We supply drives to a large packaging-machine builder that reopens prices with us every year.
It wants a three-phase stepper motor for film feeds and gantry belts, run open loop.

1. Volume is 10,000 a year. Aim for an ex-works price of 115 euros.
2. Motion: 300 full steps a turn, 20 N m holding torque at 6 A a phase, speeds up to 600 rpm. Reversing must show no lost motion.
3. The customer's drive chops 310 V DC. Its cable carries three phases and earth, and ends in a four-pin, size 20 circular plug.
4. The machine plate takes an 85 h7 pilot, 4 mm high, and four M10 screws on a 132 mm circle. The screws go in from the motor's side, turned with a straight key.
5. The output shaft is 19 h6 and reaches 56 mm in front of the mounting face, with a 6 x 6 x 45 parallel key. Belts pull sideways with 220 N at the middle of the key, about 30 mm from the face.
6. Room behind the mounting face is 125 mm square and 280 mm long, including the motor's connector but not the cable plug.
7. One fitter hangs the motor, so it may weigh 13.5 kg at most.
8. It holds position for hours in air up to 40 °C, bolted to a steel plate, among paper dust and occasional drips.
9. Windings must stand 1,500 V to the frame for a minute.
10. A fitter must be able to reach the wiring without disturbing the rotor.
11. We are a motor maker. The budget covers two press tools for the magnetic iron, and we have no hands to spare for inserting coils.

**Design reasoning**

**What the brief fixes**

A three-phase motor has six current states, so 300 steps a turn needs 300 / 6 = 50 rotor teeth, each step being 1.2°. The hard numbers are 20 N m and 280 mm.

The belt pulls with 220 N, 40.5 mm in front of the front bearing's centre. With the bearings 183 mm apart, the front one carries 220 × 223.5 / 183 = 269 N and the rear one 49 N.

**Getting 20 N m into the space**

| Choice | Option | Result |
|---|---|---|
| Drive to the shaft | 5 N m motor with 4:1 gears | Motor must turn at 2,400 rpm, and gear play shows at each reversal |
| | **Rotor on the output shaft** | No gear play |
| Rotor | One magnet between two 62 mm packs | Magnet face of 2,143 mm² gives at most 2.6 mWb at 1.2 T; the teeth want 3.6 |
| | **Four magnets, eight 15.5 mm packs** | Four times the magnet face |
| | Five magnets | 37 mm longer: 291 mm overall, too long |
| Stator | Six poles, 16 mm wide | Half the pole flux needs 8 mm of iron behind it; at this slot depth the screw flutes leave 8.2 mm, so almost nothing to spare |
| | **Twelve poles, 8 mm wide** | Needs 4 mm |
| Frame | Core in a 3 mm sleeve | Screw access fixes the outside behind the four corner slots, so their back iron falls from 8.2 to 5.2 mm |
| | **Bare core clamped between two end bells** | Keeps the iron and sheds heat directly |

The 3.6 mWb comes from about half of the 48 stator teeth standing in line: 24 × 1.6 mm × 62 mm at 1.5 T.

Three sections would hold only three quarters of the torque. I estimate 20.8 N m for four, with the teeth saturating. That leaves 4%, and the magnets weaken by about 12% on the way to 120 °C, so the torque must be tested hot as well. If it falls short, each pack must grow by up to 3 mm, which the 280 mm allows.

**Teeth, and one rotor sheet**

Poles stand 30° apart, or 4 1/6 tooth pitches, which steps the phases round. Each pole has four teeth. Stator and rotor teeth are about 1.6 mm wide, between grooves 2.3 mm wide and 1.4 mm deep.

The two packs beside a magnet must stand half a pitch apart. The driving tab lies a quarter pitch off a tooth, so turning a pack over gives that offset with a single sheet shape. The rotor sheet is blanked from the centre of the stator sheet. One progressive die therefore makes both, and the price aim settles this. The second press tool makes the register sheets at the core's ends.

**Keeping a 0.15 mm gap open**

The rotor is ground to 62 mm and the stator bore to 62.3 mm. Eleven register sheets at each end give a 101.5 mm bore, ground in one holding with the stator bore. Each bell centres there on a 101.48 mm spigot. Fits, bearing play and position errors add up to 0.105 mm, and the belt load bends the shaft by about 0.005 mm. About 0.04 mm is left, before the magnets' own sideways pull, which is still to be worked out.

**Shaft and bearings**

The shaft is non-magnetic stainless steel, because a magnetic one would short the magnets it passes through.

- Torsion under the keyseat, taken on the 15.5 mm circle left there: 16 × 20,000 / (π × 15.5³) = 27 MPa. At the keyseat's inner end the belt adds 220 N × 22.5 mm of bending, or 14 MPa. Doubled for the notch, the two combine to about 98 MPa, against a fatigue strength near 240 MPa.
- Key: 20 N m at 9.5 mm is 2.1 kN. Over 3 × 39 mm of shaft flank that is 18 MPa, where the steel yields at 190 MPa or more.
- Front bearing, 6204: 269 N against a dynamic rating near 13 kN.

The front bearing is fixed in its bell by a floor and a circlip. A second circlip on the shaft takes the push when a pulley goes on. The rear bearing, a 6203, slides. A wave spring behind it, pressed from 9 to 5 mm at 29 N/mm, gives 116 N and takes up the core's length scatter.

The front bearing's own seal alone would meet paper dust and drips through a 2.8 mm gap round the shaft. A 20 x 30 x 5 mm lip seal is therefore pressed into the front bell ahead of it. It is of FKM, as its lip adds friction heat to the casing's. The lip rubs at up to 0.6 m/s on a ground but unhardened shaft, so its wear is to be tested.

**Winding without hands**

A needle winds 36 turns of 0.95 mm wire on each pole through a 3 mm slot mouth. It wraps the ends round terminal pins in the rear insulator. A ring-shaped board then joins four coils in series for each phase, and the phases in a star, so nobody splices wires.

At 0.3 ohm a coil, a phase has 1.2 ohm. Standstill loss is 1.5 × 6² × 1.2 = 65 W with the copper cold. At 100 °C its resistance is 1.3 times as high, which makes about 85 W.

Film liners stand 2.5 mm out of each end of the stack, for creepage.

**Materials and processes**

| Piece | Material | Process and what it asks |
|---|---|---|
| Front and rear bells, rear cover | aluminium A380 | Die casting: drafted, cored walls; fits on the bells turned |
| Stator, rotor and register sheets | electrical steel M400-50A, 0.5 mm | Stamping; packs welded, then ground |
| Shaft | stainless steel 303 | Turned, milled, ground between centres |
| Tie screws | 23MnB4 | Cold headed, thread rolled, hardened |
| Insulators | PA6-GF30 V0 | Injection moulded, parted under the crowns |
| Slot liners | PET | Hot-formed profile, cut to length |
| Slot wedges, label | PET | Die cut |
| Rotor spacers | aluminium 5052-H32 | Blanked, tumbled |
| Cover gasket | NBR | Die cut |
| Connection board | FR4 | Etched and routed |
| Shaft cap | LDPE | Injection moulded |

Casting dies pay at 10,000 a year, where milling bells from plate would repeat the cutting on every motor.

Bought: bearings, shaft seal, ring magnets, M24 nut, key, circlips, wave spring, socket and its O-ring, header and plug, terminal pins, winding wire, spring pin, earth terminal, small screws and washers.

**Clamping and screw access**

Four M6 tie screws run from the front bell to blind threads in the rear bell. At 5 N m each pulls about 5 / (0.2 × 0.006) = 4.2 kN. Friction at the joints then holds over 80 N m at a coefficient of 0.1.

Flutes of 10.5 mm radius run the length of the body behind the mounting holes, so a 16 mm M10 head and its key pass straight in.

**Leads and the wiring end**

Three 1.5 mm² leads run from the socket to a latched plug, which meets the board's header in a window in the rear bell. The earth lead has its own screw on that bell. Service loops let the cover lie open beside the motor. Only four M4 screws hold the cover, so the rotor stays undisturbed.

**Order of assembly**

1. Weld and grind the core, insulate and wind it, bake the varnish, and solder on the board.
2. Stack the rotor on the shaft, bond it, tighten the nut, grind the teeth, then magnetise. Press on the rear bearing.
3. Fit the front bearing and circlip in the front bell, then the rotor, the shaft's circlip and the shaft seal.
4. Lower the stator over the rotor in a guide, against the magnets' pull.
5. Add the spring and rear bell. A pin lets the bell seat only with its window over the header.
6. Tighten the tie screws, connect the leads, and close the cover on its gasket. Fit the key, shaft cap and label.

**Check against the brief**

| Target | Verdict |
|---|---|
| 10,000 a year, two press tools, machine winding | Met: cast and stamped parts, one die for stator and rotor sheets, one for register sheets, needle-wound coils |
| 115 euros | Not costed; served by the shared sheet die, the single rotor sheet and the castings; a full costing must come before release |
| 300 steps, no lost motion | Met for steps and play: 50 teeth, bonded rotor, no gears; the rotor's magnetic lag under load is to be tested |
| 20 N m at 6 A | To be tested; estimate 20.8 N m |
| 600 rpm | To be tested; about 10 N m expected there |
| Drive and cable plug | Met: 310 V winding, four-pin size 20 socket |
| Pilot, screws, shaft, key | Met: 85 h7 pilot 4 mm high, 11 mm holes on 132 mm, 19 h6 shaft 56 mm long, 6 x 6 x 45 key |
| 220 N side load | Met for shaft, key and bearings; the air gap under load is to be tested |
| 125 mm square, 280 mm long | Met: 111 mm square, 253.6 mm to the socket's end |
| 13.5 kg | Met on an estimate of 11.5 kg; to be weighed |
| Hours of holding at 40 °C | Not met at 6 A unless the plate cools the motor: about 122 °C; at half current 59 °C by the sum, to be tested |
| Dust and drips | To be tested |
| 1,500 V | To be tested |
| Wiring within reach | Met for leads, plug and earth screw; the coils stay behind the rear bell |

The weak spots are my own trade-offs, and stay open. The torque margin is thin. The small air gap depends on ground fits. Heat is the least certain: 85 W over about 0.11 m² at 10 W/m²K is a rise near 77 K. In 40 °C air that is 117 °C, and more as the hotter copper's resistance rises, while the header is rated for 120 °C, so long holding depends on the machine plate drawing heat off. With copper at 117 °C the loss is about 90 W, which means 122 °C: too hot for the header and for the NBR gasket and O-ring, which last to about 100 °C, and a burn for any hand on the casing. So the drive is to be set to 3 A a phase whenever the motor stands, which leaves about 10 N m and 21 W, a rise near 19 K to 59 °C. The label states this setting and bears a hot-surface sign. Before release, the buyer must agree to the setting and to guard the motor against touch, as running at 6 A heats it at least as much as holding. By then casing and header must also have been measured on a steel plate in 40 °C air, after running as well as after hours of holding; if running takes the header past 120 °C, the buyer must also accept a limit on the time at 6 A between rests. If the casing passes 100 °C, gasket and O-ring must change to FKM. A guard on the motor itself would have only 7 mm a side and would hold back the cooling air, so its shape and place on the machine have to be worked out with the buyer. Until then the need for a guard is missed: the model has neither the guard nor a time limit at 6 A.

design.py (build123d, millimetres) builds the pieces and their assembly, and ends with product, the parts list, where each made piece names the folder of its shop programs. Its other words: bodies: what moves as one, the first standing still; joins: how the copies of a body hold; joints: a tree, each at 0 in the pose drawn; loose: taken away before the rest moves; flexible: thin and springy; cables: drawn only; order: each copy with the way it comes from, and how far; show: about six seconds of the product at work; set: formed after fitting; in_place: wound, tied or threaded where it sits; yearly: how many are made in a year; spec: the ratings, loads, sizes and flows of such a product; drives: what moves each axis; tools: tool points with their payload; tolerances: datums, sizes and fits that matter, by piece. Part 1 of 2:

FILE: design.py
"""Three-phase hybrid stepper motor, frame 110: 1.2 degrees a step, 20 N m holding torque at 6 A.

Every piece is built about the motor's axis, Z, which points to the rear; -Y is the labelled side.
Names that end in _AT are distances behind the mounting face.
"""

from math import asin, cos, degrees, radians, sin, tan

from build123d import *


# Flange and body
FRAME = 111
FLANGE_T, FLANGE_R = 9.5, 8
PILOT_D, PILOT_H = 85, 4  # frame 110 pilot, h7
MOUNT_PCD, MOUNT_D = 132, 11  # frame 110 hole circle
ACROSS_CHAMFERS, FLUTE_R, EDGE_R = 124, 10.5, 2
TIE_PCD, TIE_ANGLE, TIE_HOLE = 110, 30, 6.6
TIE_BORE_D, TIE_BORE_H = 13.5, 9
SEAMS_X, SEAM_R = (-12, 17), 0.8  # grooves for the core's welds
LABEL_W, LABEL_L, LABEL_T, LABEL_R = 22, 41, 0.1, 2
LABEL_X, LABEL_AT = 4.5, 104

# Die castings
STOCK, DRAFT, CORE_DRAFT, CAST_R, LEAD_IN = 0.5, 1, 2, 0.6, 0.5
REGISTER_D, SPIGOT_D, SPIGOT_H, ROOM_D = 101.5, 101.48, 2, 98
BAY_X, BAY_W, BAY_H, BAY_R = 48, 13, 4.8, 2

# Front bell
FRONT_L = 21
POCKETS, POCKET_OD, POCKET_ID, POCKET_H, POCKET_R, RIB_T = 12, 78.5, 55.5, 9, 0.8, 2
RECESS_D, RECESS_AT = 47.5, 0.5
SEAL_ID, SEAL_OD, SEAL_W, SEAL_PRESS = 20, 30, 5, 0.1
LIP_D, LIP_AT, SHAFT_HOLE = SEAL_OD + 5, -3.5, 25.5  # the lip holds the shaft seal
SEAL_FLOOR = LIP_AT + SEAL_W
FRONT_HUB_D, FRONT_WALL = 55.5, 3.2
FRONT_SHOULDER_D, LOBE_WALL, LOBE_ANGLES = 41, 2.4, (39, 64)
TIE_BOSS_D, TIE_BOSS_AT = TIE_BORE_D + 3.5, TIE_BORE_H + 2

# Bearings: bore, outside, width, outside of the inner ring
FRONT_BEARING = (20, 47, 14, 28.6)  # 6204-2RS
REAR_BEARING = (17, 40, 12, 24.4)  # 6203-2RS
FRONT_BEARING_AT, REAR_BEARING_AT = 4, 188
CLIP_T, CLIP_GROOVE_D, CLIP_GROOVE_W = 1.75, 49.5, 1.85  # DIN 472 for a 47 bore
CLIP_AT = FRONT_BEARING_AT + FRONT_BEARING[2]
FRONT_HUB_AT = CLIP_AT + 7  # leaves 5.15 behind the groove, where steel needs 3.8
RETAINER_T, RETAINER_B, RETAINER_GROOVE_D, RETAINER_GROOVE_W = 1.2, 2.6, 19, 1.3  # DIN 471 groove for a 20 shaft
RETAINER_GROOVE_AT = FRONT_BEARING_AT - RETAINER_GROOVE_W
# The spring gives 116 N, and 93 to 139 N over the 0.8 either way that core, bells and shaft add up to; it is solid at 1.35
WAVE_OD, WAVE_ID, WAVE_T, WAVES, WAVE_TURNS = 39.6, 33.6, 0.45, 4, 3
WAVE_FREE, WAVE_ROOM, WAVE_RATE, WAVE_BITE = 9, 5, 29, 0.2

# Stator: sheets are added under the press until the core is within CORE_TOL of its length, so their count is nominal
SHEET = 0.5
STACK_L, REGISTER_L, CORE_TOL = 145, 5.5, 0.3
STATOR_SHEETS, REGISTER_SHEETS = round(STACK_L / SHEET), round(REGISTER_L / SHEET)
CORE_L = STACK_L + 2 * REGISTER_L
STACK_AT = FRONT_L + REGISTER_L
STACK_END_AT = STACK_AT + STACK_L
REAR_AT = FRONT_L + CORE_L
KEYWAY_W, KEYWAY_H, KEYWAY_ANGLE = 3.4, 1.6, 180  # in the registers, for the insulators
DOWEL_D, DOWEL_L, DOWEL_DEPTH, DOWEL_PRESS, DOWEL_HOLE = 3, 10, 6, 0.06, 3.3  # ISO 8752, clocks the rear bell
DOWEL_R, DOWEL_ANGLE = 56, 23
POLES, POLE_TEETH, POLE_W = 12, 4, 8
HALF_POLE = 180 / POLES
SHOE_X, SLOT_BOTTOM, SLOT_MOUTH, SLOT_R = 34, 47.3, 3, 1
AIR_GAP = 0.15  # bore and rotor are ground

# Rotor
ROTOR_D, ROTOR_BORE, ROTOR_TEETH = 62, 25, 50
STATOR_BORE = ROTOR_D + 2 * AIR_GAP
TOOTH_PITCH = 360 / ROTOR_TEETH
GROOVE_W, GROOVE_H = 2.3, 1.4  # between the teeth of rotor and stator
TAB_W, TAB_H = 5, 1.5
MARK_D, MARK_Y = 3, 18
SECTIONS, PACK_L, PACK_TOL = 4, 15.5, 0.25  # each pack is stacked to its height
MAGNET_OD, MAGNET_ID, MAGNET_T = 58, 25.2, 3
SPACER_OD, SPACER_ID, SPACER_T = 55, 25.2, 3
PACK_SHEETS = round(PACK_L / SHEET)
SECTION_L = 2 * PACK_L + MAGNET_T + SPACER_T
NUT_THREAD, NUT_PITCH, NUT_D, NUT_H = 24, 1.5, 38, 8  # GB/T 810 round nut
NUT_AT = STACK_AT + SECTIONS * SECTION_L

# Shaft
SHAFT_D, KEY_W, KEY_ANGLE = 19, 6, 22
SHAFT_L, END_CHAMFER = 56, 1
STEP_D, STEP_AT = 19.95, -PILOT_H - 1  # stops a hub clear of the pilot, and guides the bearing on
KEY_L, KEYSEAT_H, KEY_AT = 45, 3.5, -29.5  # DIN 6885 A
BEARING_PRESS, KEY_PRESS, SEAT_PLAY, TAB_PLAY = 0.01, 0.02, 0.06, 0.08
JOURNAL_LIMITS = [-0.008, 0.001]  # 0.002 to 0.021 tight in the bearings: k5 in front, within k6 behind
KEYSEAT_L, KEYSEAT_W = KEY_L + 0.2, KEY_W - KEY_PRESS
SHOULDER_D, COLLAR_D, COLLAR_L = 26, 30, 4
# The nut keeps its whole thread from 3 short to 4 long; packs, magnets and spacers add up to 2.6 either way
RELIEF_D, RELIEF_W, RELIEF_AT = 21.7, 3, NUT_AT - 6
TAB_SLOT_H, CENTRE_D = 1.8, 4
SHAFT_END_AT = REAR_BEARING_AT + REAR_BEARING[2]
CAP_WALL, CAP_DRAFT, CAP_AT = 0.9, 0.75, -4  # clear of the shaft seal
CAP_GRIP = 0.2

# Winding
LINER_T, LINER_LIP = 0.5, 3.2
LINER_CUFF = 2.5  # creepage past each end of the stack
LINER_L = STACK_L + 2 * LINER_CUFF
WEDGE_W, WEDGE_T, WEDGE_X = 6, 0.5, 35.2
# A coil side is 55 mm2: 36 turns, 1.02 over the enamel, fill 54% of it and leave a lane for a 2.1 needle
COIL_IN_X, COIL_OUT_R, NEEDLE_GAP = 35.3, 46.7, 2.6
WIRE_D, COIL_TURNS, COIL_OHMS = 0.95, 36, 0.3
VOLTS, AMPS = 310, 6
PIN_R, PIN_Y = 33.3, 4.5
PIN_ANGLE = degrees(asin(PIN_Y / PIN_R))
PIN_D, PIN_L, PIN_POINT, PIN_PRESS, PIN_DEPTH, PIN_BOSS_D, WRAP_H = 1.2, 12, 0.4, 0.012, 4, 3.4, 3
ARM_W, ARM_T, ARM_R = POLE_W - 0.3, 4.2, 1
CROWN_W, CROWN_Z = POLE_W + 2 * LINER_T, LINER_CUFF + 0.2
ARM_CORE_L, ARM_CORE_W = 11, 4.5
RIM_OD, RIM_ID, RIM_H = 96.4, 93.6, 11.5
EAR_W, EAR_PLAY, EAR_DRAFT = 6, 0.2, 8
FENCE_X, FENCE_T, FENCE_W, FENCE_H = 32.7, 2, 12, 9
POST_T, POST_W, POST_H = 1.8, 3, 14
PEG_D, PEG_ANGLES = 1.6, (0, 120, 240, 270)  # uneven, so that the board fits one way; two stand beside the header
PEG_HEAD_D, PEG_HEAD_H = 3, 0.8
PLASTIC_DRAFT = 0.5

# Connection board
BOARD_OD, BOARD_ID, BOARD_T = 95.5, 49.5, 1.6
BOARD_AT = STACK_END_AT + POST_H
PIN_HOLE, PEG_HOLE = 1.5, 1.85
HEADER_POLE = 9
HEADER_R, HEADER_ANGLE = 40, HEADER_POLE * 360 / POLES - HALF_POLE
HEADER_PITCH, HEADER_HOLE, HEADER_PIN, HEADER_TAIL = 5.7, 1.8, 1.1, 3.2  # Molex Mega-Fit, one row
HEADER_W, HEADER_L, HEADER_H, PLUG_H = 6.8, 17.8, 14.8, 10
SILO_W, SILO_H, SILO_PLAY, LATCH_W, CATCH_Z = 4.6, 10, 0.1, 3.4, 10

# Rear bell
REAR_L, REAR_WALL, REAR_HUB_D, REAR_SHOULDER_D = 25, 3.3, 47, 32
REAR_HUB_Z = REAR_BEARING_AT - REAR_AT - 1
SPRING_SEAT_Z = SHAFT_END_AT + WAVE_ROOM - REAR_AT
REAR_HUB_END = SPRING_SEAT_Z + 4
REAR_RIBS, REAR_RIB_ANGLE, REAR_RIB_T, REAR_RIB_H = 3, 75, 2.5, 7
WINDOW_OD, WINDOW_ID, WINDOW_ANGLE = 93, 52, 84
LATCH_ROOM_W, LATCH_ROOM_H = 7, 2.5
TIE_L, TIE_SHANK, TIE_THREAD_L = 186, 5.35, 24
TIE_LEAD, TIE_TAPPED, TIE_DRILLED = 7, 20, 22
COVER_ANGLE, COVER_TAPPED, COVER_CORE_D = 60, 9, 6.5
PAD_D, PAD_H = 8, 1.6  # bare pads: they set the gasket's squeeze and earth the cover
EARTH_R, EARTH_ANGLE, EARTH_BOSS_D, EARTH_BOSS_H = 36, 180, 11, 4

# Rear cover and socket
GASKET_T, GASKET_ID, GASKET_HOLE = 2, 96, PAD_D + 0.8
COVER_L, COVER_WALL, COVER_INSET = 27, 2.8, 0.5
COVER_AT = REAR_AT + REAR_L + PAD_H
COVER_HOLE, COVER_BORE_D, COVER_BORE_H = 4.5, 8.5, 10.5
TOWER_W, TOWER_H, TOWER_TOP, TOWER_BORE, SOCKET_Y = 38, 6, 4.5, 28, 20
SOCKET_AT = COVER_AT + COVER_L + TOWER_H
SOCKET_HOLE, SOCKET_FLANGE, SOCKET_FLANGE_T, SOCKET_SCREWS = 20, 33, 2.5, 25  # size 20 circular connector
SOCKET_PINS, SOCKET_TAIL, SOCKET_TAPPED, SOCKET_DRILLED = 6.4, 11, 5.5, 6.5
RING_CORD, RING_SEAT_D, RING_SEAT_H = 2, 25, 1.6
LUG_T, LUG_L, LUG_D = 0.8, 14, 3.9
LEAD_D, LEAD_BEND = 2.2, 7

# Screws by thread: head, socket, tap drill; spring washers: bore, outside, thickness
SCREWS = {3: (5.5, 2.5, 2.5), 4: (7, 3, 3.3), 6: (10, 5, 5)}
LOCK_WASHERS = {3: (3.1, 5.6, 1), 4: (4.1, 7, 1.2), 6: (6.1, 9.9, 1.6)}

ON_BASE = (Align.CENTER, Align.CENTER, Align.MIN)
HANGING = (Align.CENTER, Align.CENTER, Align.MAX)


def lean(depth, angle=CORE_DRAFT):
    """How far a drafted wall moves over its depth."""
    return depth * tan(radians(angle))


def polar(radius, angle):
    return radius * cos(radians(angle)), radius * sin(radians(angle))


MOUNT_HOLES = [polar(MOUNT_PCD / 2, 45 + 90 * k) for k in range(4)]
TIE_HOLES = [polar(TIE_PCD / 2, TIE_ANGLE + 90 * k) for k in range(4)]
COVER_HOLES = [polar(TIE_PCD / 2, COVER_ANGLE + 90 * k) for k in range(4)]
SOCKET_HOLES = [(i * SOCKET_SCREWS / 2, SOCKET_Y + j * SOCKET_SCREWS / 2) for i in (-1, 1) for j in (-1, 1)]
EARTH_HOLE = polar(EARTH_R, EARTH_ANGLE)
POLE_ANGLES = [k * 360 / POLES for k in range(POLES)]
DOWEL_PLACE = polar(DOWEL_R, DOWEL_ANGLE)
PIN_PLACES = [polar(PIN_R, angle + side * PIN_ANGLE) for angle in POLE_ANGLES for side in (-1, 1)]
PEG_PLACES = [polar(FENCE_X, angle) for angle in PEG_ANGLES]
HEADER_PLACE = Rot(Z=HEADER_ANGLE) * Pos(HEADER_R, 0)


def rounded_polygon(corners, plane=Plane.XY):
    """A sketch through corners (u, v) or (u, v, radius)."""
    with BuildSketch(plane) as sketch:
        Polygon(*[corner[:2] for corner in corners], align=None)
        for u, v, radius in (corner for corner in corners if len(corner) == 3):
            fillet(sketch.vertices().sort_by_distance((u, v, 0))[0], radius)
    return sketch.sketch


def half_section(*corners):
    """A sketch to revolve about Z, through corners (r, z) or (r, z, radius)."""
    return rounded_polygon(corners, Plane.XZ)


def level_edges(part, z):
    """The edges that lie flat at height z."""
    return part.edges().filter_by_position(Axis.Z, z - 0.01, z + 0.01).filter_by(lambda edge: abs((edge @ 0).Z - z) < 0.01)


def core_pins(places, diameter, mouth, tip):
    """Tapered pins of a die, from the height of their mouth to that of their tip."""
    with BuildPart() as pins:
        with Locations([Location((x, y, mouth), (0 if tip > mouth else 180, 0, 0)) for x, y in places]):
            Cone(diameter / 2, diameter / 2 - lean(abs(tip - mouth)), abs(tip - mouth), align=ON_BASE)
    return pins.part


def body_outline(inset=0.0, bosses=False):
    """The body's section: a chamfered square, fluted behind each mounting hole."""
    with BuildSketch() as outline:
        Rectangle(FRAME - 2 * inset, FRAME - 2 * inset)
        Rectangle(ACROSS_CHAMFERS - 2 * inset, ACROSS_CHAMFERS - 2 * inset, rotation=45, mode=Mode.INTERSECT)
        with Locations(MOUNT_HOLES):
            Circle(FLUTE_R + inset, mode=Mode.SUBTRACT)
        if bosses:
            with Locations(COVER_HOLES):
                Circle(COVER_BORE_D / 2 + inset - COVER_INSET, mode=Mode.SUBTRACT)
        fillet(outline.vertices(), EDGE_R)
    return outline.sketch


def wall_bays(mouth, floor, angles=POLE_ANGLES):
    """Bays that keep a bell's wall thin between the screws"""
    with BuildPart() as bay:
        with BuildSketch(Plane((BAY_X, 0, mouth), (1, 0, 0), (0, 0, floor - mouth))):
            Rectangle(2 * BAY_H, BAY_W)
        extrude(amount=abs(floor - mouth), taper=CORE_DRAFT)
        fillet(bay.edges().filter_by(lambda edge: abs(edge.center().Z - mouth) > 1), BAY_R)
    return [Rot(Z=angle + HALF_POLE) * bay.part for angle in angles]


def lamination_outline():
    """The body's section with two weld grooves in each flat."""
    with BuildSketch() as outline:
        add(body_outline())
        with PolarLocations(0, 4), Locations([(x, -FRAME / 2) for x in SEAMS_X]):
            Circle(SEAM_R, mode=Mode.SUBTRACT)
    return outline.sketch


def about_slot(corners):
    """Corners beside a pole on X, turned so that the slot lies on X, and mirrored to its other side."""
    side = [(*tuple(Vector(x, y).rotate(Axis.Z, -HALF_POLE))[:2], *radius) for x, y, *radius in corners]
    return side, [(u, -v, *radius) for u, v, *radius in reversed(side)]


def slot_wall(inset, lip):
    """A winding slot's wall from shoe to shoe, inset from the iron; lip is its reach behind each shoe."""
    flank, radius = POLE_W / 2 + inset, SLOT_R - inset
    root = (SLOT_BOTTOM - inset) / cos(radians(HALF_POLE)) - lean(flank, HALF_POLE)
    near, far = about_slot([(SHOE_X + inset, POLE_W / 2 + lip), (SHOE_X + inset, flank, radius), (root, flank, radius)])
    return near + far


def winding_slot():
    """One slot with its mouth, on X."""
    lip = lean(SHOE_X, HALF_POLE) - SLOT_MOUTH / 2 / cos(radians(HALF_POLE)) - POLE_W / 2
    return rounded_polygon([(ROTOR_D / 2 - 1, -SLOT_MOUTH / 2), *slot_wall(0, lip), (ROTOR_D / 2 - 1, SLOT_MOUTH / 2)])


STATOR_GROOVES = [pole + (k - POLE_TEETH / 2) * TOOTH_PITCH for pole in POLE_ANGLES for k in range(1, POLE_TEETH)]


def pilot_pockets(mouth):
    """The pockets between the pilot's ribs."""
    with BuildPart() as pocket:
        with BuildSketch(Plane.XY.offset(mouth)):
            Circle(POCKET_OD / 2)
            Circle(POCKET_ID / 2, mode=Mode.SUBTRACT)
            with Locations((RIB_T / 2 / tan(radians(180 / POCKETS)), RIB_T / 2)):
                Polygon((0, 0), (POCKET_OD, 0), polar(POCKET_OD, 360 / POCKETS), align=None, mode=Mode.INTERSECT)
        extrude(amount=POCKET_H + STOCK, taper=CORE_DRAFT)
        fillet(pocket.edges().filter_by(lambda edge: edge.center().Z > mouth + 1), POCKET_R)
    return [Rot(Z=k * 360 / POCKETS) * pocket.part for k in range(POCKETS)]


def lobe_pockets(mouth):
    """The front bell's lobes without a screw are cored out along their flutes"""
    with BuildPart() as pocket:
        with BuildSketch(Plane((0, 0, mouth), (1, 0, 0), (0, 0, -1))) as lobe:
            Rectangle(FRAME - 2 * LOBE_WALL, FRAME - 2 * LOBE_WALL)
            Rectangle(ACROSS_CHAMFERS - 2 * LOBE_WALL, ACROSS_CHAMFERS - 2 * LOBE_WALL, rotation=45, mode=Mode.INTERSECT)
            Polygon((0, 0), *[polar(FRAME, -angle) for angle in reversed(LOBE_ANGLES)], align=None, mode=Mode.INTERSECT)
            Circle(PILOT_D / 2 + LOBE_WALL, mode=Mode.SUBTRACT)
            with Locations(MOUNT_HOLES):
                Circle(FLUTE_R + LOBE_WALL, mode=Mode.SUBTRACT)
            fillet(lobe.vertices(), BAY_R)
        extrude(amount=mouth - FRONT_WALL, taper=CORE_DRAFT)
        fillet(level_edges(pocket, FRONT_WALL), POCKET_R)
    return [Rot(Z=90 * k) * pocket.part for k in range(4)]


def front_bell_casting():
    """The front bell as it leaves the die, with stock on the faces that are turned."""
    nose, joint = -PILOT_H - STOCK, FRONT_L + STOCK
    tip, deck = joint + SPIGOT_H, POCKET_H - PILOT_H + FRONT_WALL
    pilot, spigot, seat = PILOT_D / 2 + STOCK, SPIGOT_D / 2 + STOCK, FRONT_BEARING[1] / 2 - STOCK / 2
    shoulder, seal = FRONT_BEARING_AT + STOCK, SEAL_OD / 2 - STOCK / 2
    with BuildPart() as bell:
        with BuildSketch(Plane.XY.offset(-STOCK)):
            RectangleRounded(FRAME, FRAME, FLANGE_R)
        extrude(amount=FLANGE_T + STOCK, taper=DRAFT)
        extrude(Pos(Z=-STOCK) * body_outline(), amount=joint + STOCK, taper=DRAFT)
        # Pilot and spigot
        revolve(half_section((0, nose), (pilot, nose), (pilot + lean(PILOT_H), -STOCK), (0, -STOCK)), Axis.Z)
        revolve(half_section((0, joint), (spigot + lean(SPIGOT_H), joint), (spigot, tip), (ROOM_D / 2 - 1, tip),
                             (ROOM_D / 2 - 1, FRONT_HUB_AT), (0, FRONT_HUB_AT)), Axis.Z)
        # Recess, lip, bearing hub and the room for the coil ends
        revolve(half_section(
            (0, nose), (RECESS_D / 2, nose), (RECESS_D / 2 - 0.5, RECESS_AT, 1.5),
            (LIP_D / 2 + 0.3, RECESS_AT, 0.8), (LIP_D / 2, LIP_AT),
            (seal, LIP_AT), (seal - lean(SEAL_W - STOCK), SEAL_FLOOR - STOCK),
            (SHAFT_HOLE / 2 - STOCK, SEAL_FLOOR - STOCK), (SHAFT_HOLE / 2 - STOCK / 2, FRONT_WALL),
            (FRONT_SHOULDER_D / 2 - STOCK, FRONT_WALL, CAST_R), (FRONT_SHOULDER_D / 2, shoulder),
            (seat - lean(FRONT_HUB_AT - shoulder), shoulder, CAST_R), (seat, FRONT_HUB_AT),
            (FRONT_HUB_D / 2, FRONT_HUB_AT, 0.8), (FRONT_HUB_D / 2 + lean(FRONT_HUB_AT - deck), deck, 1.5),
            (PILOT_D / 2 - 0.5, deck, 1.5), (PILOT_D / 2, FRONT_WALL, 1.5),
            (ROOM_D / 2 - lean(tip - FRONT_WALL), FRONT_WALL, 1.5), (ROOM_D / 2, tip),
            (ROOM_D / 2, FRONT_HUB_AT + 1), (0, FRONT_HUB_AT + 1),
        ), Axis.Z, mode=Mode.SUBTRACT)
        add(wall_bays(tip, FRONT_WALL, [angle for angle in POLE_ANGLES if angle % 90 != TIE_ANGLE]), mode=Mode.SUBTRACT)
        # The wall swells inward round the counterbores
        with BuildSketch(Plane.XY.offset(FRONT_WALL - 1)):
            with Locations(TIE_HOLES):
                Circle(TIE_BOSS_D / 2)
            Circle(REGISTER_D / 2, mode=Mode.INTERSECT)
        extrude(amount=TIE_BOSS_AT - FRONT_WALL + 1, taper=CORE_DRAFT)
        add(pilot_pockets(nose), mode=Mode.SUBTRACT)
        # Cored leads for the drills
        add(core_pins(MOUNT_HOLES, MOUNT_D - STOCK, FLANGE_T, -STOCK), mode=Mode.SUBTRACT)
        add(core_pins(TIE_HOLES, TIE_BORE_D - STOCK, -STOCK, TIE_BORE_H - STOCK), mode=Mode.SUBTRACT)
        add(core_pins(TIE_HOLES, TIE_HOLE - STOCK, joint, TIE_BORE_H + 1), mode=Mode.SUBTRACT)
        add(lobe_pockets(tip), mode=Mode.SUBTRACT)
    return bell.part


def make_front_bell():
    pilot, spigot, seat, tip = PILOT_D / 2, SPIGOT_D / 2, FRONT_BEARING[1] / 2, FRONT_L + SPIGOT_H
    with BuildPart() as bell:
        add(front_bell_casting())
        # Turned: pilot, mounting face, joint face, spigot
        revolve(half_section(
            (0, -PILOT_H), (pilot - LEAD_IN, -PILOT_H), (pilot, LEAD_IN - PILOT_H), (pilot, 0), (FRAME, 0),
            (FRAME, FRONT_L), (spigot, FRONT_L), (spigot, tip - LEAD_IN), (spigot - LEAD_IN, tip),
            (ROOM_D / 2 - 1, tip), (ROOM_D / 2 - 1, FRONT_HUB_AT), (0, FRONT_HUB_AT),
        ), Axis.Z, mode=Mode.INTERSECT)
        # Bored: the shaft seal's seat, 30 H8, shaft hole, and the seat of bearing 6204, 47 H7, with its circlip groove
        revolve(half_section(
            (0, LIP_AT), (SEAL_OD / 2 + LEAD_IN, LIP_AT), (SEAL_OD / 2, LIP_AT + LEAD_IN), (SEAL_OD / 2, SEAL_FLOOR),
            (SHAFT_HOLE / 2, SEAL_FLOOR), (SHAFT_HOLE / 2, FRONT_BEARING_AT), (seat, FRONT_BEARING_AT),
            (seat, CLIP_AT), (CLIP_GROOVE_D / 2, CLIP_AT), (CLIP_GROOVE_D / 2, CLIP_AT + CLIP_GROOVE_W), (seat, CLIP_AT + CLIP_GROOVE_W),
            (seat, FRONT_HUB_AT - LEAD_IN), (seat + LEAD_IN, FRONT_HUB_AT), (0, FRONT_HUB_AT),
        ), Axis.Z, mode=Mode.SUBTRACT)
        with Locations(MOUNT_HOLES):
            Hole(MOUNT_D / 2)
        with Locations(TIE_HOLES):
            Hole(TIE_HOLE / 2)
            Cylinder(TIE_BORE_D / 2, TIE_BORE_H, align=ON_BASE, mode=Mode.SUBTRACT)
    return bell.part


def rear_bell_casting():
    """The rear bell as it leaves the die"""
    tip, floor, shoulder = -SPIGOT_H - STOCK, REAR_L - REAR_WALL, SPRING_SEAT_Z - STOCK
    spigot, seat, pad = SPIGOT_D / 2 + STOCK, REAR_BEARING[1] / 2 - STOCK / 2, REAR_L + PAD_H
    hub, hub_floor = REAR_HUB_D / 2, REAR_HUB_END - REAR_WALL
    with BuildPart() as bell:
        extrude(Pos(Z=-STOCK) * body_outline(), amount=REAR_L + STOCK, taper=DRAFT)
        revolve(half_section((0, tip), (spigot, tip), (spigot + lean(SPIGOT_H), -STOCK), (0, -STOCK)), Axis.Z)
        # The hub stands out under the cover, to take the spring
        revolve(half_section((0, REAR_L), (hub + lean(REAR_HUB_END - REAR_L), REAR_L), (hub, REAR_HUB_END, 2), (0, REAR_HUB_END)), Axis.Z)
        # Room for the coil ends and the board, round the bearing hub
        revolve(half_section(
            (0, tip), (ROOM_D / 2, tip), (ROOM_D / 2 - lean(floor - tip, DRAFT * 1.5), floor, 1.5),
            (hub + lean(floor - REAR_HUB_Z), floor, 1.5), (hub, REAR_HUB_Z, 0.8),
            (seat, REAR_HUB_Z), (seat - lean(shoulder - REAR_HUB_Z), shoulder, CAST_R),
            (REAR_SHOULDER_D / 2, shoulder), (REAR_SHOULDER_D / 2 - STOCK, hub_floor, CAST_R), (0, hub_floor),
        ), Axis.Z, mode=Mode.SUBTRACT)
        add(wall_bays(tip, floor), mode=Mode.SUBTRACT)
        # Ribs from the hub to the wall
        with BuildSketch(Plane.XY.offset(floor)):
            with PolarLocations(hub - 1, REAR_RIBS, REAR_RIB_ANGLE):
                Rectangle(BAY_X + BAY_H + 2 - hub, REAR_RIB_T, align=(Align.MIN, Align.CENTER))
        extrude(amount=-REAR_RIB_H, taper=CORE_DRAFT)
        # Window for the header, notched for the plug's latch, whose thumb tab stands free behind the bell
        with BuildSketch(Plane.XY.offset(REAR_L)) as window:
            Circle(WINDOW_OD / 2)
            Circle(WINDOW_ID / 2, mode=Mode.SUBTRACT)
            Polygon((0, 0), *[polar(WINDOW_OD, HEADER_ANGLE + side * WINDOW_ANGLE / 2) for side in (-1, 1)], align=None, mode=Mode.INTERSECT)
            fillet(window.vertices(), 3)
            with Locations(Rot(Z=HEADER_ANGLE) * Pos(WINDOW_OD / 2, 0)):
                RectangleRounded(2 * LATCH_ROOM_H, LATCH_ROOM_W, 1.5)
        extrude(amount=-REAR_WALL, taper=2 * CORE_DRAFT, mode=Mode.SUBTRACT)
        add(core_pins([EARTH_HOLE], EARTH_BOSS_D, REAR_L, REAR_L + EARTH_BOSS_H))
        add(core_pins(COVER_HOLES, PAD_D, REAR_L, pad))
        # Cored leads for the tie screws' holes
        add(core_pins(TIE_HOLES, TIE_HOLE - STOCK / 2, -STOCK, TIE_LEAD - STOCK), mode=Mode.SUBTRACT)
        add(core_pins(TIE_HOLES, SCREWS[6][2] - STOCK / 2, TIE_LEAD - STOCK, TIE_DRILLED - STOCK), mode=Mode.SUBTRACT)
        # The lobes under the cover's screws are cored out
        add(core_pins(COVER_HOLES, COVER_CORE_D, -STOCK, pad - COVER_TAPPED), mode=Mode.SUBTRACT)
        add(core_pins(COVER_HOLES, SCREWS[4][2] - STOCK / 2, pad, pad - COVER_TAPPED + 2), mode=Mode.SUBTRACT)
    return bell.part


def make_rear_bell():
    spigot, seat = SPIGOT_D / 2, REAR_BEARING[1] / 2
    with BuildPart() as bell:
        add(rear_bell_casting())
        # Turned: spigot and joint face
        revolve(half_section(
            (0, -SPIGOT_H), (spigot - LEAD_IN, -SPIGOT_H), (spigot, LEAD_IN - SPIGOT_H), (spigot, 0),
            (FRAME, 0), (FRAME, 2 * REAR_L), (0, 2 * REAR_L),
        ), Axis.Z, mode=Mode.INTERSECT)
        # Bored: the seat of bearing 6203, 40 H7
        revolve(half_section(
            (0, REAR_HUB_Z), (seat + LEAD_IN, REAR_HUB_Z), (seat, REAR_HUB_Z + LEAD_IN), (seat, SPRING_SEAT_Z), (0, SPRING_SEAT_Z),
        ), Axis.Z, mode=Mode.SUBTRACT)
        # M6 for the tie screws, blind, so that they open no way past the gasket
        with Locations(TIE_HOLES):
            Cylinder(SCREWS[6][2] / 2, TIE_DRILLED, align=ON_BASE, mode=Mode.SUBTRACT)
            Cylinder(6 / 2, TIE_TAPPED, align=ON_BASE, mode=Mode.SUBTRACT)
            Cylinder(TIE_HOLE / 2, TIE_LEAD, align=ON_BASE, mode=Mode.SUBTRACT)
        with Locations(DOWEL_PLACE):
            Cylinder(DOWEL_D / 2, DOWEL_DEPTH, align=ON_BASE, mode=Mode.SUBTRACT)
        # M4 for the cover and the earth screw
        with Locations(*COVER_HOLES, EARTH_HOLE):
            Hole(4 / 2)
    return bell.part


def rear_cover_casting():
    """The terminal cover with the tower for the socket, as it leaves the die"""
    roof, top = COVER_L - COVER_WALL, COVER_L + TOWER_H
    with BuildPart() as cover:
        extrude(body_outline(COVER_INSET), amount=COVER_L, taper=DRAFT)
        with BuildSketch(Plane.XY.offset(COVER_L)):
            with Locations((0, SOCKET_Y)):
                RectangleRounded(TOWER_W, TOWER_W, 5)
        extrude(amount=TOWER_H, taper=CORE_DRAFT)
        loft([Pos(Z=z) * body_outline(COVER_INSET + COVER_WALL + lean(z), bosses=True) for z in (0, roof)], ruled=True, mode=Mode.SUBTRACT)
        add(core_pins([(0, SOCKET_Y)], TOWER_BORE, roof, top - TOWER_TOP), mode=Mode.SUBTRACT)
        for level in (roof, COVER_L, top - TOWER_TOP, top):
            fillet(level_edges(cover, level), 1)
        add(core_pins([(0, SOCKET_Y)], SOCKET_HOLE + 2 * lean(TOWER_TOP), top, top - TOWER_TOP), mode=Mode.SUBTRACT)
        add(core_pins([(0, SOCKET_Y)], RING_SEAT_D, top, top - RING_SEAT_H), mode=Mode.SUBTRACT)
        add(core_pins(COVER_HOLES, COVER_BORE_D, COVER_L, COVER_L - COVER_BORE_H), mode=Mode.SUBTRACT)
        add(core_pins(COVER_HOLES, COVER_HOLE - STOCK / 2, 0, COVER_L - COVER_BORE_H), mode=Mode.SUBTRACT)
    return cover.part


def make_rear_cover():
    with BuildPart() as cover:
        add(rear_cover_casting())
        with Locations(COVER_HOLES):
            Hole(COVER_HOLE / 2)
        # M3 for the socket's flange, blind, as they lie outside its O-ring
        with Locations([(x, y, COVER_L + TOWER_H) for x, y in SOCKET_HOLES]):
            Hole(SCREWS[3][2] / 2, SOCKET_DRILLED)
            Hole(3 / 2, SOCKET_TAPPED)
    return cover.part


def make_cover_gasket():
    with BuildPart() as gasket:
        with BuildSketch():
            add(body_outline(COVER_INSET))
            Circle(GASKET_ID / 2, mode=Mode.SUBTRACT)
            with Locations(COVER_HOLES):
                Circle(GASKET_HOLE / 2, mode=Mode.SUBTRACT)
        extrude(amount=GASKET_T)
    return gasket.part


def make_stator_lamination():
    with BuildPart() as lamination:
        with BuildSketch():
            add(lamination_outline())
            with Locations(TIE_HOLES):
                Circle(TIE_HOLE / 2, mode=Mode.SUBTRACT)
            Circle(STATOR_BORE / 2, mode=Mode.SUBTRACT)
            slot = winding_slot()
            with PolarLocations(0, POLES, HALF_POLE):
                add(slot, mode=Mode.SUBTRACT)
            with Locations([Rot(Z=angle) * Pos(STATOR_BORE / 2, 0) for angle in STATOR_GROOVES]):
                Rectangle(2 * GROOVE_H, GROOVE_W, mode=Mode.SUBTRACT)
        extrude(amount=SHEET)
    return lamination.part


def register_keyway(play=0.0):
    """The keyway in a register or, smaller by play, the insulator's key"""
    with BuildSketch() as keyway:
        with Locations(Rot(Z=KEYWAY_ANGLE) * Pos(REGISTER_D / 2, 0)):
            RectangleRounded(2 * (KEYWAY_H - play), KEYWAY_W - 2 * play, 0.6)
    return keyway.sketch


def make_register_lamination():
    """The sheets at each end of the stack, whose bore takes a bell's spigot and an insulator's ears, and clocks both."""
    with BuildPart() as lamination:
        with BuildSketch():
            add(lamination_outline())
            with Locations(TIE_HOLES):
                Circle(TIE_HOLE / 2, mode=Mode.SUBTRACT)
            Circle(REGISTER_D / 2, mode=Mode.SUBTRACT)
            add(register_keyway(), mode=Mode.SUBTRACT)
            with Locations(DOWEL_PLACE):
                Circle(DOWEL_HOLE / 2, mode=Mode.SUBTRACT)
        extrude(amount=SHEET)
    return lamination.part


def make_rotor_lamination(stock=0.0):
    """The driving tab lies a quarter pitch off a tooth: a pack that is turned over stands half a pitch on.

    The hole lies left of the tab in an N pack and right of it in an S pack; a pin in each tray takes the pack only that way up.
    """
    with BuildPart() as lamination:
        with BuildSketch():
            Circle(ROTOR_D / 2 + stock)
            with PolarLocations(ROTOR_D / 2, ROTOR_TEETH, TOOTH_PITCH / 4):
                Rectangle(2 * GROOVE_H, GROOVE_W, mode=Mode.SUBTRACT)
            Circle(ROTOR_BORE / 2, mode=Mode.SUBTRACT)
            with Locations((ROTOR_BORE / 2, 0)):
                Rectangle(2 * TAB_H, TAB_W - TAB_PLAY)
            with Locations((0, MARK_Y)):
                Circle(MARK_D / 2, mode=Mode.SUBTRACT)
        extrude(amount=SHEET)
    return lamination.part


def make_ring(outside, bore, height):
    with BuildPart() as ring:
        Cylinder(outside / 2, height, align=ON_BASE)
        Hole(bore / 2)
    return ring.part


def make_rotor_spacer():
    return make_ring(SPACER_OD, SPACER_ID, SPACER_T)


def make_magnet():
    return make_ring(MAGNET_OD, MAGNET_ID, MAGNET_T)


def shaft_front(stock=0.0):
    """(r, z) from the output end to the collar; stock lies on the diameters that are ground."""
    end, journal = SHAFT_D / 2 + stock, (FRONT_BEARING[0] + BEARING_PRESS) / 2 + stock
    step, shoulder, collar = STEP_D / 2 + stock, CLIP_AT, STACK_AT - COLLAR_L
    return [(SHAFT_D / 2 - END_CHAMFER, -SHAFT_L), (end, END_CHAMFER - SHAFT_L), (end, STEP_AT),
            (step, STEP_AT), (step, RETAINER_GROOVE_AT), (journal, FRONT_BEARING_AT),
            (journal, shoulder), (SHOULDER_D / 2, shoulder), (SHOULDER_D / 2 + 1.5, collar), (COLLAR_D / 2, collar + LEAD_IN)]


def shaft_rear(stock=0.0):
    """(r, z) from the rear end to the collar."""
    journal, seat = (REAR_BEARING[0] + BEARING_PRESS) / 2 + stock, (ROTOR_BORE - SEAT_PLAY) / 2 + stock
    thread, root = NUT_THREAD / 2, RELIEF_D / 2
    return [(REAR_BEARING[0] / 2 - LEAD_IN, SHAFT_END_AT), (journal, SHAFT_END_AT - 1), (journal, REAR_BEARING_AT),
            (root, REAR_BEARING_AT), (thread, REAR_BEARING_AT - (thread - root)), (thread, RELIEF_AT),
            (seat, RELIEF_AT - (seat - thread)), (seat, STACK_AT), (COLLAR_D / 2, STACK_AT)]


def make_shaft():
    """Non-magnetic, so that it doesn't short the magnets. Keyseat and tab slot face +X."""
    centre_h = CENTRE_D / 2 / tan(radians(30))
    with BuildPart() as shaft:
        revolve(half_section(
            (0, centre_h - SHAFT_L), (CENTRE_D / 2, -SHAFT_L), *shaft_front(),
            *reversed(shaft_rear()), (CENTRE_D / 2, SHAFT_END_AT), (0, SHAFT_END_AT - centre_h),
        ), Axis.Z)
        # Circlip groove and thread relief
        for start, root, width in ((RETAINER_GROOVE_AT, RETAINER_GROOVE_D, RETAINER_GROOVE_W), (RELIEF_AT, RELIEF_D, RELIEF_W)):
            with BuildSketch(Plane.XY.offset(start)):
                Circle(COLLAR_D / 2)
                Circle(root / 2, mode=Mode.SUBTRACT)
            extrude(amount=width, mode=Mode.SUBTRACT)
        # Keyseat to DIN 6885, 6 P9
        with BuildSketch(Plane.YZ.offset(SHAFT_D / 2 - KEYSEAT_H)):
            with Locations((0, KEY_AT)):
                SlotOverall(KEYSEAT_L, KEYSEAT_W, rotation=90)
        extrude(amount=KEY_W, mode=Mode.SUBTRACT)
        # Slot for the laminations' tabs, open to the rear
        with BuildSketch(Plane.YZ.offset(ROTOR_BORE / 2 - TAB_SLOT_H)):
            with Locations((0, (STACK_AT + SHAFT_END_AT) / 2)):
                SlotCenterToCenter(SHAFT_END_AT - STACK_AT, TAB_W, rotation=90)
        extrude(amount=KEY_W, mode=Mode.SUBTRACT)
    return shaft.part


def make_key():
    with BuildPart() as key:
        with BuildSketch(Plane.YZ):
            SlotOverall(KEY_L, KEY_W, rotation=90)
        extrude(amount=KEY_W)
    return key.part


def keyed_outline(over, z):
    """The section of shaft and key, larger by over, at height z."""
    key_top = SHAFT_D / 2 - KEYSEAT_H + KEY_W + 0.2
    with BuildSketch(Plane.XY.offset(z)) as outline:
        Circle(SHAFT_D / 2 - CAP_GRIP / 2 + over)
        Rectangle(key_top + over, KEY_W + 0.1 + 2 * over, align=(Align.MIN, Align.CENTER))
        fillet(outline.vertices(), 0.4 + over / 3)
    return outline.sketch


def make_shaft_cap():
    """Guards shaft and key in transit. Its mouth is on z = 0; the closed end grips the shaft"""
    depth = SHAFT_L + CAP_AT
    flare = lean(depth, CAP_DRAFT)
    with BuildPart() as cap:
        loft([keyed_outline(CAP_WALL + lean(depth + CAP_WALL, CAP_DRAFT), 0), keyed_outline(CAP_WALL, -depth - CAP_WALL)], ruled=True)
        loft([keyed_outline(flare, 0), keyed_outline(0, -depth)], ruled=True, mode=Mode.SUBTRACT)
    return cap.part


def make_rotor_nut():
    with BuildPart() as nut:
        with BuildSketch():
            Circle(NUT_D / 2)
            Circle(NUT_THREAD / 2, mode=Mode.SUBTRACT)
            with PolarLocations(NUT_D / 2, 4, 45):
                Rectangle(5, 5, mode=Mode.SUBTRACT)
        extrude(amount=NUT_H)
    return nut.part


def make_inner_ring(bore, outside, width, ring):
    with BuildPart() as inner:
        revolve(half_section((bore / 2, 0, 0.6), (ring / 2, 0), (ring / 2, width), (bore / 2, width, 0.6)), Axis.Z)
        with Locations((0, 0, width / 2)):
            Torus((bore + outside) / 4, (outside - bore) / 7, mode=Mode.SUBTRACT)
    return inner.part


def make_outer_ring(bore, outside, width, ring):
    """With both seals, and the row of balls drawn as a ring"""
    lip, land = ring / 2 + 0.1, outside / 2 - 3
    with BuildPart() as outer:
        revolve(half_section(
            (lip, 0.3), (land, 0.3), (land, 0), (outside / 2, 0, 0.6),
            (outside / 2, width, 0.6), (land, width), (land, width - 0.3), (lip, width - 0.3),
        ), Axis.Z)
        with Locations((0, 0, width / 2)):
            Torus((bore + outside) / 4, (outside - bore) / 7 - 0.03)
    return outer.part


def make_circlip():
    """As it sits in its groove, with two eyes for the pliers."""
    eyes = [polar(CLIP_GROOVE_D / 2 - 3.5, side * 20) for side in (-1, 1)]
    with BuildPart() as clip:
        with BuildSketch():
            Circle(CLIP_GROOVE_D / 2)
            with Locations((1, 0)):
                Circle(CLIP_GROOVE_D / 2 - 3.2, mode=Mode.SUBTRACT)
            with Locations(eyes):
                Circle(3)
                Circle(1.25, mode=Mode.SUBTRACT)
            Rectangle(CLIP_GROOVE_D, 10, align=(Align.MIN, Align.CENTER), mode=Mode.SUBTRACT)
        extrude(amount=CLIP_T)
    return clip.part


def make_shaft_circlip():
    """Takes a push on the shaft. Its lugs point inward, so that it passes the bell's shaft hole when spread"""
    bore = RETAINER_GROOVE_D / 2
    with BuildPart() as clip:
        with BuildSketch():
            Circle(bore + RETAINER_B)
            Circle(bore, mode=Mode.SUBTRACT)
            Ellipse(bore - 1.5, bore + 0.6, mode=Mode.SUBTRACT)
            with Locations([polar(bore + RETAINER_B / 2, side * 15) for side in (-1, 1)]):
                Circle(0.7, mode=Mode.SUBTRACT)
            Rectangle(RETAINER_GROOVE_D, 2.5, align=(Align.MIN, Align.CENTER), mode=Mode.SUBTRACT)
        extrude(amount=RETAINER_T)
    return clip.part


def make_shaft_seal():
    """Drawn with both lips just clear of the shaft that they rub on"""
    lip, outside = SEAL_ID / 2, (SEAL_OD + SEAL_PRESS) / 2
    with BuildPart() as seal:
        revolve(half_section(
            (lip, 0), (outside, 0), (outside, SEAL_W), (outside - 1.2, SEAL_W), (outside - 1.2, 1.2), (lip + 2, 1.2),
            (lip + 2, SEAL_W - 0.5), (lip + 0.8, SEAL_W - 0.5), (lip, SEAL_W - 1.5), (lip + 0.8, 1),
        ), Axis.Z)
    return seal.part


def make_wave_washer():
    """Three turns of flat wire, crest on crest, drawn as closed rings that reach a little into both seats"""
    height, apart, steps = WAVE_ROOM + 2 * WAVE_BITE, WAVE_T - 0.1, 6
    rise = (height - WAVE_T - (WAVE_TURNS - 1) * apart) / WAVE_TURNS
    with BuildPart() as washer:
        for turn in range(WAVE_TURNS):
            for flank in range(2 * WAVES):
                for phase in (180 * (flank + step / steps) for step in range(steps + 1)):
                    with BuildSketch(Plane(Rot(Z=(phase + 180 * turn) / WAVES) * Plane.XZ.location)):
                        with Locations(((WAVE_OD + WAVE_ID) / 4, WAVE_T / 2 + turn * (rise + apart) + rise * (1 + cos(radians(phase))) / 2)):
                            Rectangle((WAVE_OD - WAVE_ID) / 2 - 0.2 * (turn % 2), WAVE_T)
                loft()
    return washer.part


def make_slot_liner():
    with BuildPart() as liner:
        fold = rounded_polygon([*slot_wall(0, LINER_LIP), *reversed(slot_wall(LINER_T, LINER_LIP))])
        extrude(fold, amount=LINER_L, dir=(0, 0, 1))
    return liner.part


def make_slot_wedge():
    with BuildPart() as wedge:
        with BuildSketch():
            RectangleRounded(WEDGE_W, LINER_L, 1)
        extrude(amount=WEDGE_T)
    return wedge.part


def insulator_frame(rim_h):
    """The arms' crowns take the wire over the liners' cuffs. Rim and fences keep the coil ends in."""
    taper = lean(rim_h, PLASTIC_DRAFT)
    flank = [(ARM_W / 2 - taper, 0), (ARM_W / 2, CROWN_Z), (CROWN_W / 2, CROWN_Z), (CROWN_W / 2, ARM_T, ARM_R)]
    with BuildPart() as insulator:
        arm = rounded_polygon([*flank, *[(-y, *rest) for y, *rest in reversed(flank)]], Plane.YZ.offset(FENCE_X))
        for angle in POLE_ANGLES:
            extrude(Rot(Z=angle) * arm, amount=RIM_ID / 2 + 0.5 - FENCE_X)
        revolve(half_section((RIM_ID / 2, CROWN_Z), (RIM_OD / 2, CROWN_Z), (RIM_OD / 2 - taper, rim_h), (RIM_ID / 2 + taper, rim_h)), Axis.Z)
        # Three ears centre it in the register; one has the key
        with BuildSketch(Plane.XY.offset(CROWN_Z)):
            with PolarLocations(RIM_ID / 2 - 0.5, 3, KEYWAY_ANGLE):
                Rectangle(EAR_W, EAR_W, align=(Align.MIN, Align.CENTER))
            Circle(REGISTER_D / 2 - EAR_PLAY, mode=Mode.INTERSECT)
            add(register_keyway(EAR_PLAY))
        extrude(amount=-CROWN_Z, taper=EAR_DRAFT)
        with BuildSketch(Plane.XY.offset(CROWN_Z), mode=Mode.PRIVATE) as fences:
            with PolarLocations(FENCE_X, POLES):
                RectangleRounded(FENCE_T, FENCE_W, 0.6)
        for height in (FENCE_H - CROWN_Z, -CROWN_Z):
            extrude(fences.sketch, amount=height, taper=PLASTIC_DRAFT)
        # The arms are cored out from the stack's side
        with BuildSketch():
            with PolarLocations((FENCE_X + RIM_ID / 2 + FENCE_T / 2) / 2, POLES):
                RectangleRounded(ARM_CORE_L, ARM_CORE_W, 1)
        extrude(amount=LINER_CUFF, taper=CORE_DRAFT, mode=Mode.SUBTRACT)
    return insulator.part


def make_end_insulator():
    return insulator_frame(RIM_H)


def terminal_frame():
    """The rear insulator up to the board, which lies on its posts and rim; bosses on the fences take the terminal pins."""
    with BuildPart() as insulator:
        add(insulator_frame(POST_H))
        with BuildSketch(Plane.XY.offset(FENCE_H)):
            with PolarLocations(FENCE_X, POLES):
                Rectangle(POST_T, POST_W)
        extrude(amount=POST_H - FENCE_H, taper=PLASTIC_DRAFT)
        with BuildSketch(Plane.XY.offset(CROWN_Z)):
            with Locations(PIN_PLACES):
                Circle(PIN_BOSS_D / 2)
        extrude(amount=FENCE_H - CROWN_Z, taper=PLASTIC_DRAFT)
        with Locations([(x, y, FENCE_H) for x, y in PIN_PLACES]):
            Hole((PIN_D - PIN_PRESS) / 2, PIN_DEPTH)
    return insulator.part


def terminal_insulator_moulding():
    """As moulded: the pegs are longer than the pins, and guide the board onto them."""
    with BuildPart() as insulator:
        add(terminal_frame())
        with Locations([(x, y, POST_H) for x, y in PEG_PLACES]):
            Cylinder(PEG_D / 2, BOARD_T + PEG_HEAD_H * (PEG_HEAD_D / PEG_D) ** 2, align=ON_BASE)
        chamfer(insulator.edges().group_by(Axis.Z)[-1], 0.3)
    return insulator.part


def make_terminal_insulator():
    """With its pegs heat-staked over the board."""
    with BuildPart() as insulator:
        add(terminal_frame())
        with Locations([(x, y, POST_H + BOARD_T) for x, y in PEG_PLACES]):
            Cylinder(PEG_D / 2, BOARD_T, align=HANGING)
            Cylinder(PEG_HEAD_D / 2, PEG_HEAD_H, align=ON_BASE)
    return insulator.part


def make_coil():
    """The turns on one pole, drawn as one body with both wire ends"""
    width, length = CROWN_W, STACK_L + 2 * ARM_T
    with BuildPart() as coil:
        for x in (COIL_IN_X, SLOT_BOTTOM):
            build = lean(x, HALF_POLE) - (NEEDLE_GAP + width) / 2
            with BuildSketch(Plane.YZ.offset(x)):
                RectangleRounded(width + 2 * build, length + 2 * build, ARM_R + build)
        loft(ruled=True)
        Cylinder(COIL_OUT_R, 2 * length, rotation=(0, 0, 180), mode=Mode.INTERSECT)
        with BuildSketch(Plane.YZ):
            RectangleRounded(width, length, ARM_R)
        extrude(amount=SLOT_BOTTOM, mode=Mode.SUBTRACT)
        # The winder wraps each end three times round its terminal pin
        wraps = [(*polar(PIN_R, side * PIN_ANGLE), STACK_L / 2 + FENCE_H + WRAP_H / 2) for side in (-1, 1)]
        with Locations(wraps):
            Cylinder(PIN_D / 2 + WIRE_D, WRAP_H)
            Cylinder(WIRE_D / 2, 7, rotation=(0, 115, 0), align=ON_BASE)
            Cylinder(PIN_D / 2, WRAP_H, mode=Mode.SUBTRACT)
    return coil.part


def make_terminal_pin():
    """Barbs on its foot hold it in the boss; they are left off"""
    with BuildPart() as pin:
        Cylinder(PIN_D / 2, PIN_L, align=ON_BASE)
        chamfer(pin.edges().filter_by(GeomType.CIRCLE), PIN_POINT)
    return pin.part


def make_clocking_pin():
    """As it sits in its hole."""
    with BuildPart() as pin:
        Cylinder((DOWEL_D + DOWEL_PRESS) / 2, DOWEL_L, align=HANGING)
        chamfer(pin.edges().filter_by(GeomType.CIRCLE), 0.3)
        Hole(0.3 * DOWEL_D)
        Box(DOWEL_D, 0.3, DOWEL_L, align=(Align.MIN, Align.CENTER, Align.MAX), mode=Mode.SUBTRACT)
    return pin.part


def make_connection_board():
    with BuildPart() as board:
        with BuildSketch():
            Circle(BOARD_OD / 2)
            Circle(BOARD_ID / 2, mode=Mode.SUBTRACT)
            with Locations(PIN_PLACES):
                Circle(PIN_HOLE / 2, mode=Mode.SUBTRACT)
            with Locations(PEG_PLACES):
                Circle(PEG_HOLE / 2, mode=Mode.SUBTRACT)
            with Locations(HEADER_PLACE), GridLocations(0, HEADER_PITCH, 1, 3):
                Circle(HEADER_HOLE / 2, mode=Mode.SUBTRACT)
        extrude(amount=BOARD_T)
    return board.part


def silos(width):
    """The three ways of header and plug; their cut corners are the key."""
    with BuildSketch() as silo:
        Rectangle(width, width)
        chamfer(silo.vertices().group_by(Axis.X)[0], 1)
    with BuildSketch() as row:
        with GridLocations(0, HEADER_PITCH, 1, 3):
            add(silo.sketch)
    return row.sketch


def make_header():
    """The catalogue's pitch and outline."""
    side = HEADER_W / 2
    with BuildPart() as header:
        Box(HEADER_W, HEADER_L, HEADER_H, align=ON_BASE)
        extrude(Pos(Z=HEADER_H) * silos(SILO_W + 2 * SILO_PLAY), amount=-SILO_H - 0.5, mode=Mode.SUBTRACT)
        # The ramp that the plug's latch catches
        extrude(rounded_polygon([(side, CATCH_Z), (side + 1.3, CATCH_Z), (side, CATCH_Z + 3.3)], Plane.XZ), amount=LATCH_W / 2, both=True)
        with Locations((0, 0, -HEADER_TAIL)), GridLocations(0, HEADER_PITCH, 1, 3):
            Box(HEADER_PIN, HEADER_PIN, HEADER_TAIL + HEADER_H - 2, align=ON_BASE)
    return header.part


def make_plug():
    """Its latch rocks on a web: the hook below, the thumb tab above."""
    side, hook = HEADER_W / 2, CATCH_Z - HEADER_H - 0.05
    inner, outer = side + 1.5, side + 2.7
    with BuildPart() as plug:
        Box(HEADER_W, HEADER_L, PLUG_H, align=ON_BASE)
        extrude(silos(SILO_W), amount=-SILO_H)
        latch = rounded_polygon([
            (side, 1), (inner, 1), (inner, hook), (inner - 0.9, hook), (inner, hook - 2), (outer, hook - 2), (outer, PLUG_H - 4),
            (outer + 0.8, PLUG_H - 3), (outer + 0.8, PLUG_H), (inner + 0.5, PLUG_H), (inner, 2.2), (side, 2.2),
        ], Plane.XZ)
        extrude(latch, amount=LATCH_W / 2, both=True)
        with GridLocations(0, HEADER_PITCH, 1, 3):
            Box(HEADER_PIN, HEADER_PIN, SILO_H, align=HANGING, mode=Mode.SUBTRACT)
    return plug.part


def make_socket():
    with BuildPart() as socket:
        with BuildSketch():
            RectangleRounded(SOCKET_FLANGE, SOCKET_FLANGE, 4)
            with GridLocations(SOCKET_SCREWS, SOCKET_SCREWS, 2, 2):
                Circle(3.4 / 2, mode=Mode.SUBTRACT)
        extrude(amount=SOCKET_FLANGE_T)
        barrel = SOCKET_HOLE / 2 - 0.3
        revolve(half_section((0, -6), (barrel, -6), (barrel, 0), (11, 0), (11, 6), (12, 7), (12, 16), (11, 17), (9, 17), (9, 5), (0, 5)), Axis.Z)
        with Locations((0, -8.7, 5)):
            Box(2, 1.6, 11, align=ON_BASE)
        with Locations((0, 0, -SOCKET_TAIL)), GridLocations(SOCKET_PINS, SOCKET_PINS, 2, 2):
            Cylinder(1.25, SOCKET_TAIL + 14, align=ON_BASE)
    return socket.part


def make_socket_ring():
    with BuildPart() as ring:
        Torus((SOCKET_HOLE + RING_CORD) / 2, RING_CORD / 2)
    return ring.part


def make_earth_terminal():
    with BuildPart() as terminal:
        with BuildSketch():
            Circle(4)
            Rectangle(LUG_L - 4, LUG_D - 1, align=(Align.MIN, Align.CENTER))
            Circle(4.3 / 2, mode=Mode.SUBTRACT)
        extrude(amount=LUG_T)
        with BuildSketch(Plane.YZ.offset(LUG_L)):
            with Locations((0, LUG_D / 2 + 0.1)):
                Circle(LUG_D / 2)
        extrude(amount=-6)
    return terminal.part


def make_label():
    with BuildPart() as label:
        with BuildSketch():
            RectangleRounded(LABEL_W, LABEL_L, LABEL_R)
        extrude(amount=LABEL_T)
    return label.part


def make_screw(d, length):
    """ISO 4762."""
    head, socket, _ = SCREWS[d]
    edge = d / 10
    with BuildPart() as screw:
        revolve(half_section(
            (0, -length), (d / 2 - edge, -length), (d / 2, edge - length), (d / 2, 0),
            (head / 2, 0), (head / 2, d - edge), (head / 2 - edge, d), (0, d),
        ), Axis.Z)
        with BuildSketch(Plane.XY.offset(d)):
            RegularPolygon(socket / 2, 6, major_radius=False)
        extrude(amount=-0.55 * d, mode=Mode.SUBTRACT)
    return screw.part


def make_tie_screw():
    """Longer than any stock M6, so it is headed: an ISO 4762 head, and the shank at the rolling diameter."""
    with BuildPart() as screw:
        add(make_screw(6, TIE_L))
        with BuildSketch():
            Circle(TIE_HOLE / 2)
            Circle(TIE_SHANK / 2, mode=Mode.SUBTRACT)
        extrude(amount=TIE_THREAD_L - TIE_L, mode=Mode.SUBTRACT)
    return screw.part


def make_lock_washer(d):
    """DIN 7980, pressed flat and drawn without its split"""
    bore, outside, thickness = LOCK_WASHERS[d]
    return make_ring(outside, bore, thickness)


def at(depth, xy=(0, 0), turn=0):
    return Location((0, depth, FRAME / 2), (-90, 0, 0)) * Pos(*xy) * Rot(Z=turn)


def on_shaft(depth):
    return at(depth, turn=-90 - KEY_ANGLE)

OVER = Rot(X=180)
SECTIONS_AT = [STACK_AT + k * SECTION_L for k in range(SECTIONS)]
PACKS_AT = [section + pack * (PACK_L + MAGNET_T) for section in SECTIONS_AT for pack in (0, 1)]
# Like poles of neighbouring magnets face each other: the packs run N S, S N, N S, S N, and the S packs are turned over
ROTOR_PLACES = [on_shaft(pack + (k + 1) * SHEET) * OVER if n % 4 in (1, 2) else on_shaft(pack + k * SHEET)
                for n, pack in enumerate(PACKS_AT) for k in range(PACK_SHEETS)]
EARTH_AT = REAR_AT + REAR_L + EARTH_BOSS_H
EARTH_PLACE = at(EARTH_AT, EARTH_HOLE, 90)
PLUG_PLACE = at(BOARD_AT + BOARD_T + HEADER_H) * HEADER_PLACE

if __name__ == "__main__":
    stator_sheet, register_sheet, rotor_sheet = make_stator_lamination(), make_register_lamination(), make_rotor_lamination()
    liner, wedge, terminal_pin, coil = make_slot_liner(), make_slot_wedge(), make_terminal_pin(), make_coil()
    magnet, spacer = make_magnet(), make_rotor_spacer()
    tie_screw, cover_screw, socket_screw = make_tie_screw(), make_screw(4, 25), make_screw(3, 8)
    tie_washer, cover_washer, socket_washer = make_lock_washer(6), make_lock_washer(4), make_lock_washer(3)
    assembly = Compound(children=[
        at(0) * make_front_bell(),  # Front bell-1
        *[at(end + k * SHEET) * register_sheet for end in (FRONT_L, STACK_END_AT) for k in range(REGISTER_SHEETS)],  # Register lamination
        *[at(STACK_AT + k * SHEET) * stator_sheet for k in range(STATOR_SHEETS)],  # Stator lamination
        *[at(STACK_AT - LINER_CUFF, turn=angle + HALF_POLE) * liner for angle in POLE_ANGLES],  # Slot liner
        *[at(STACK_AT + STACK_L / 2, turn=angle + HALF_POLE) * Plane.YZ.offset(WEDGE_X).location * wedge for angle in POLE_ANGLES],  # Slot wedge
        at(STACK_AT) * OVER * make_end_insulator(),  # End insulator-1
        at(STACK_END_AT) * make_terminal_insulator(),  # Terminal insulator-1
        *[at(STACK_END_AT + FENCE_H - PIN_DEPTH, xy) * terminal_pin for xy in PIN_PLACES],  # Terminal pin
        *[at(STACK_AT + STACK_L / 2, turn=angle) * coil for angle in POLE_ANGLES],  # Stator coil
        at(BOARD_AT) * make_connection_board(),  # Connection board-1
        at(BOARD_AT + BOARD_T) * HEADER_PLACE * make_header(),  # Header-1
        PLUG_PLACE * make_plug(),  # Plug-1
        on_shaft(0) * make_shaft(),  # Shaft-1
        *[place * rotor_sheet for place in ROTOR_PLACES],  # Rotor lamination
        *[on_shaft(section + PACK_L) * magnet for section in SECTIONS_AT],  # Rotor magnet
        *[on_shaft(section + SECTION_L - SPACER_T) * spacer for section in SECTIONS_AT],  # Rotor spacer
        on_shaft(NUT_AT) * make_rotor_nut(),  # Rotor nut-1
        on_shaft(KEY_AT) * Pos(SHAFT_D / 2 - KEYSEAT_H, 0) * make_key(),  # Key-1
        on_shaft(CAP_AT) * make_shaft_cap(),  # Shaft cap-1
        at(FRONT_BEARING_AT) * make_inner_ring(*FRONT_BEARING),  # Front bearing inner ring-1
        at(FRONT_BEARING_AT) * make_outer_ring(*FRONT_BEARING),  # Front bearing outer ring-1
        at(CLIP_AT) * make_circlip(),  # Circlip-1
        on_shaft(FRONT_BEARING_AT - RETAINER_T) * make_shaft_circlip(),  # Shaft circlip-1
        at(LIP_AT) * make_shaft_seal(),  # Shaft seal-1
        at(REAR_BEARING_AT) * make_inner_ring(*REAR_BEARING),  # Rear bearing inner ring-1
        at(REAR_BEARING_AT) * make_outer_ring(*REAR_BEARING),  # Rear bearing outer ring-1
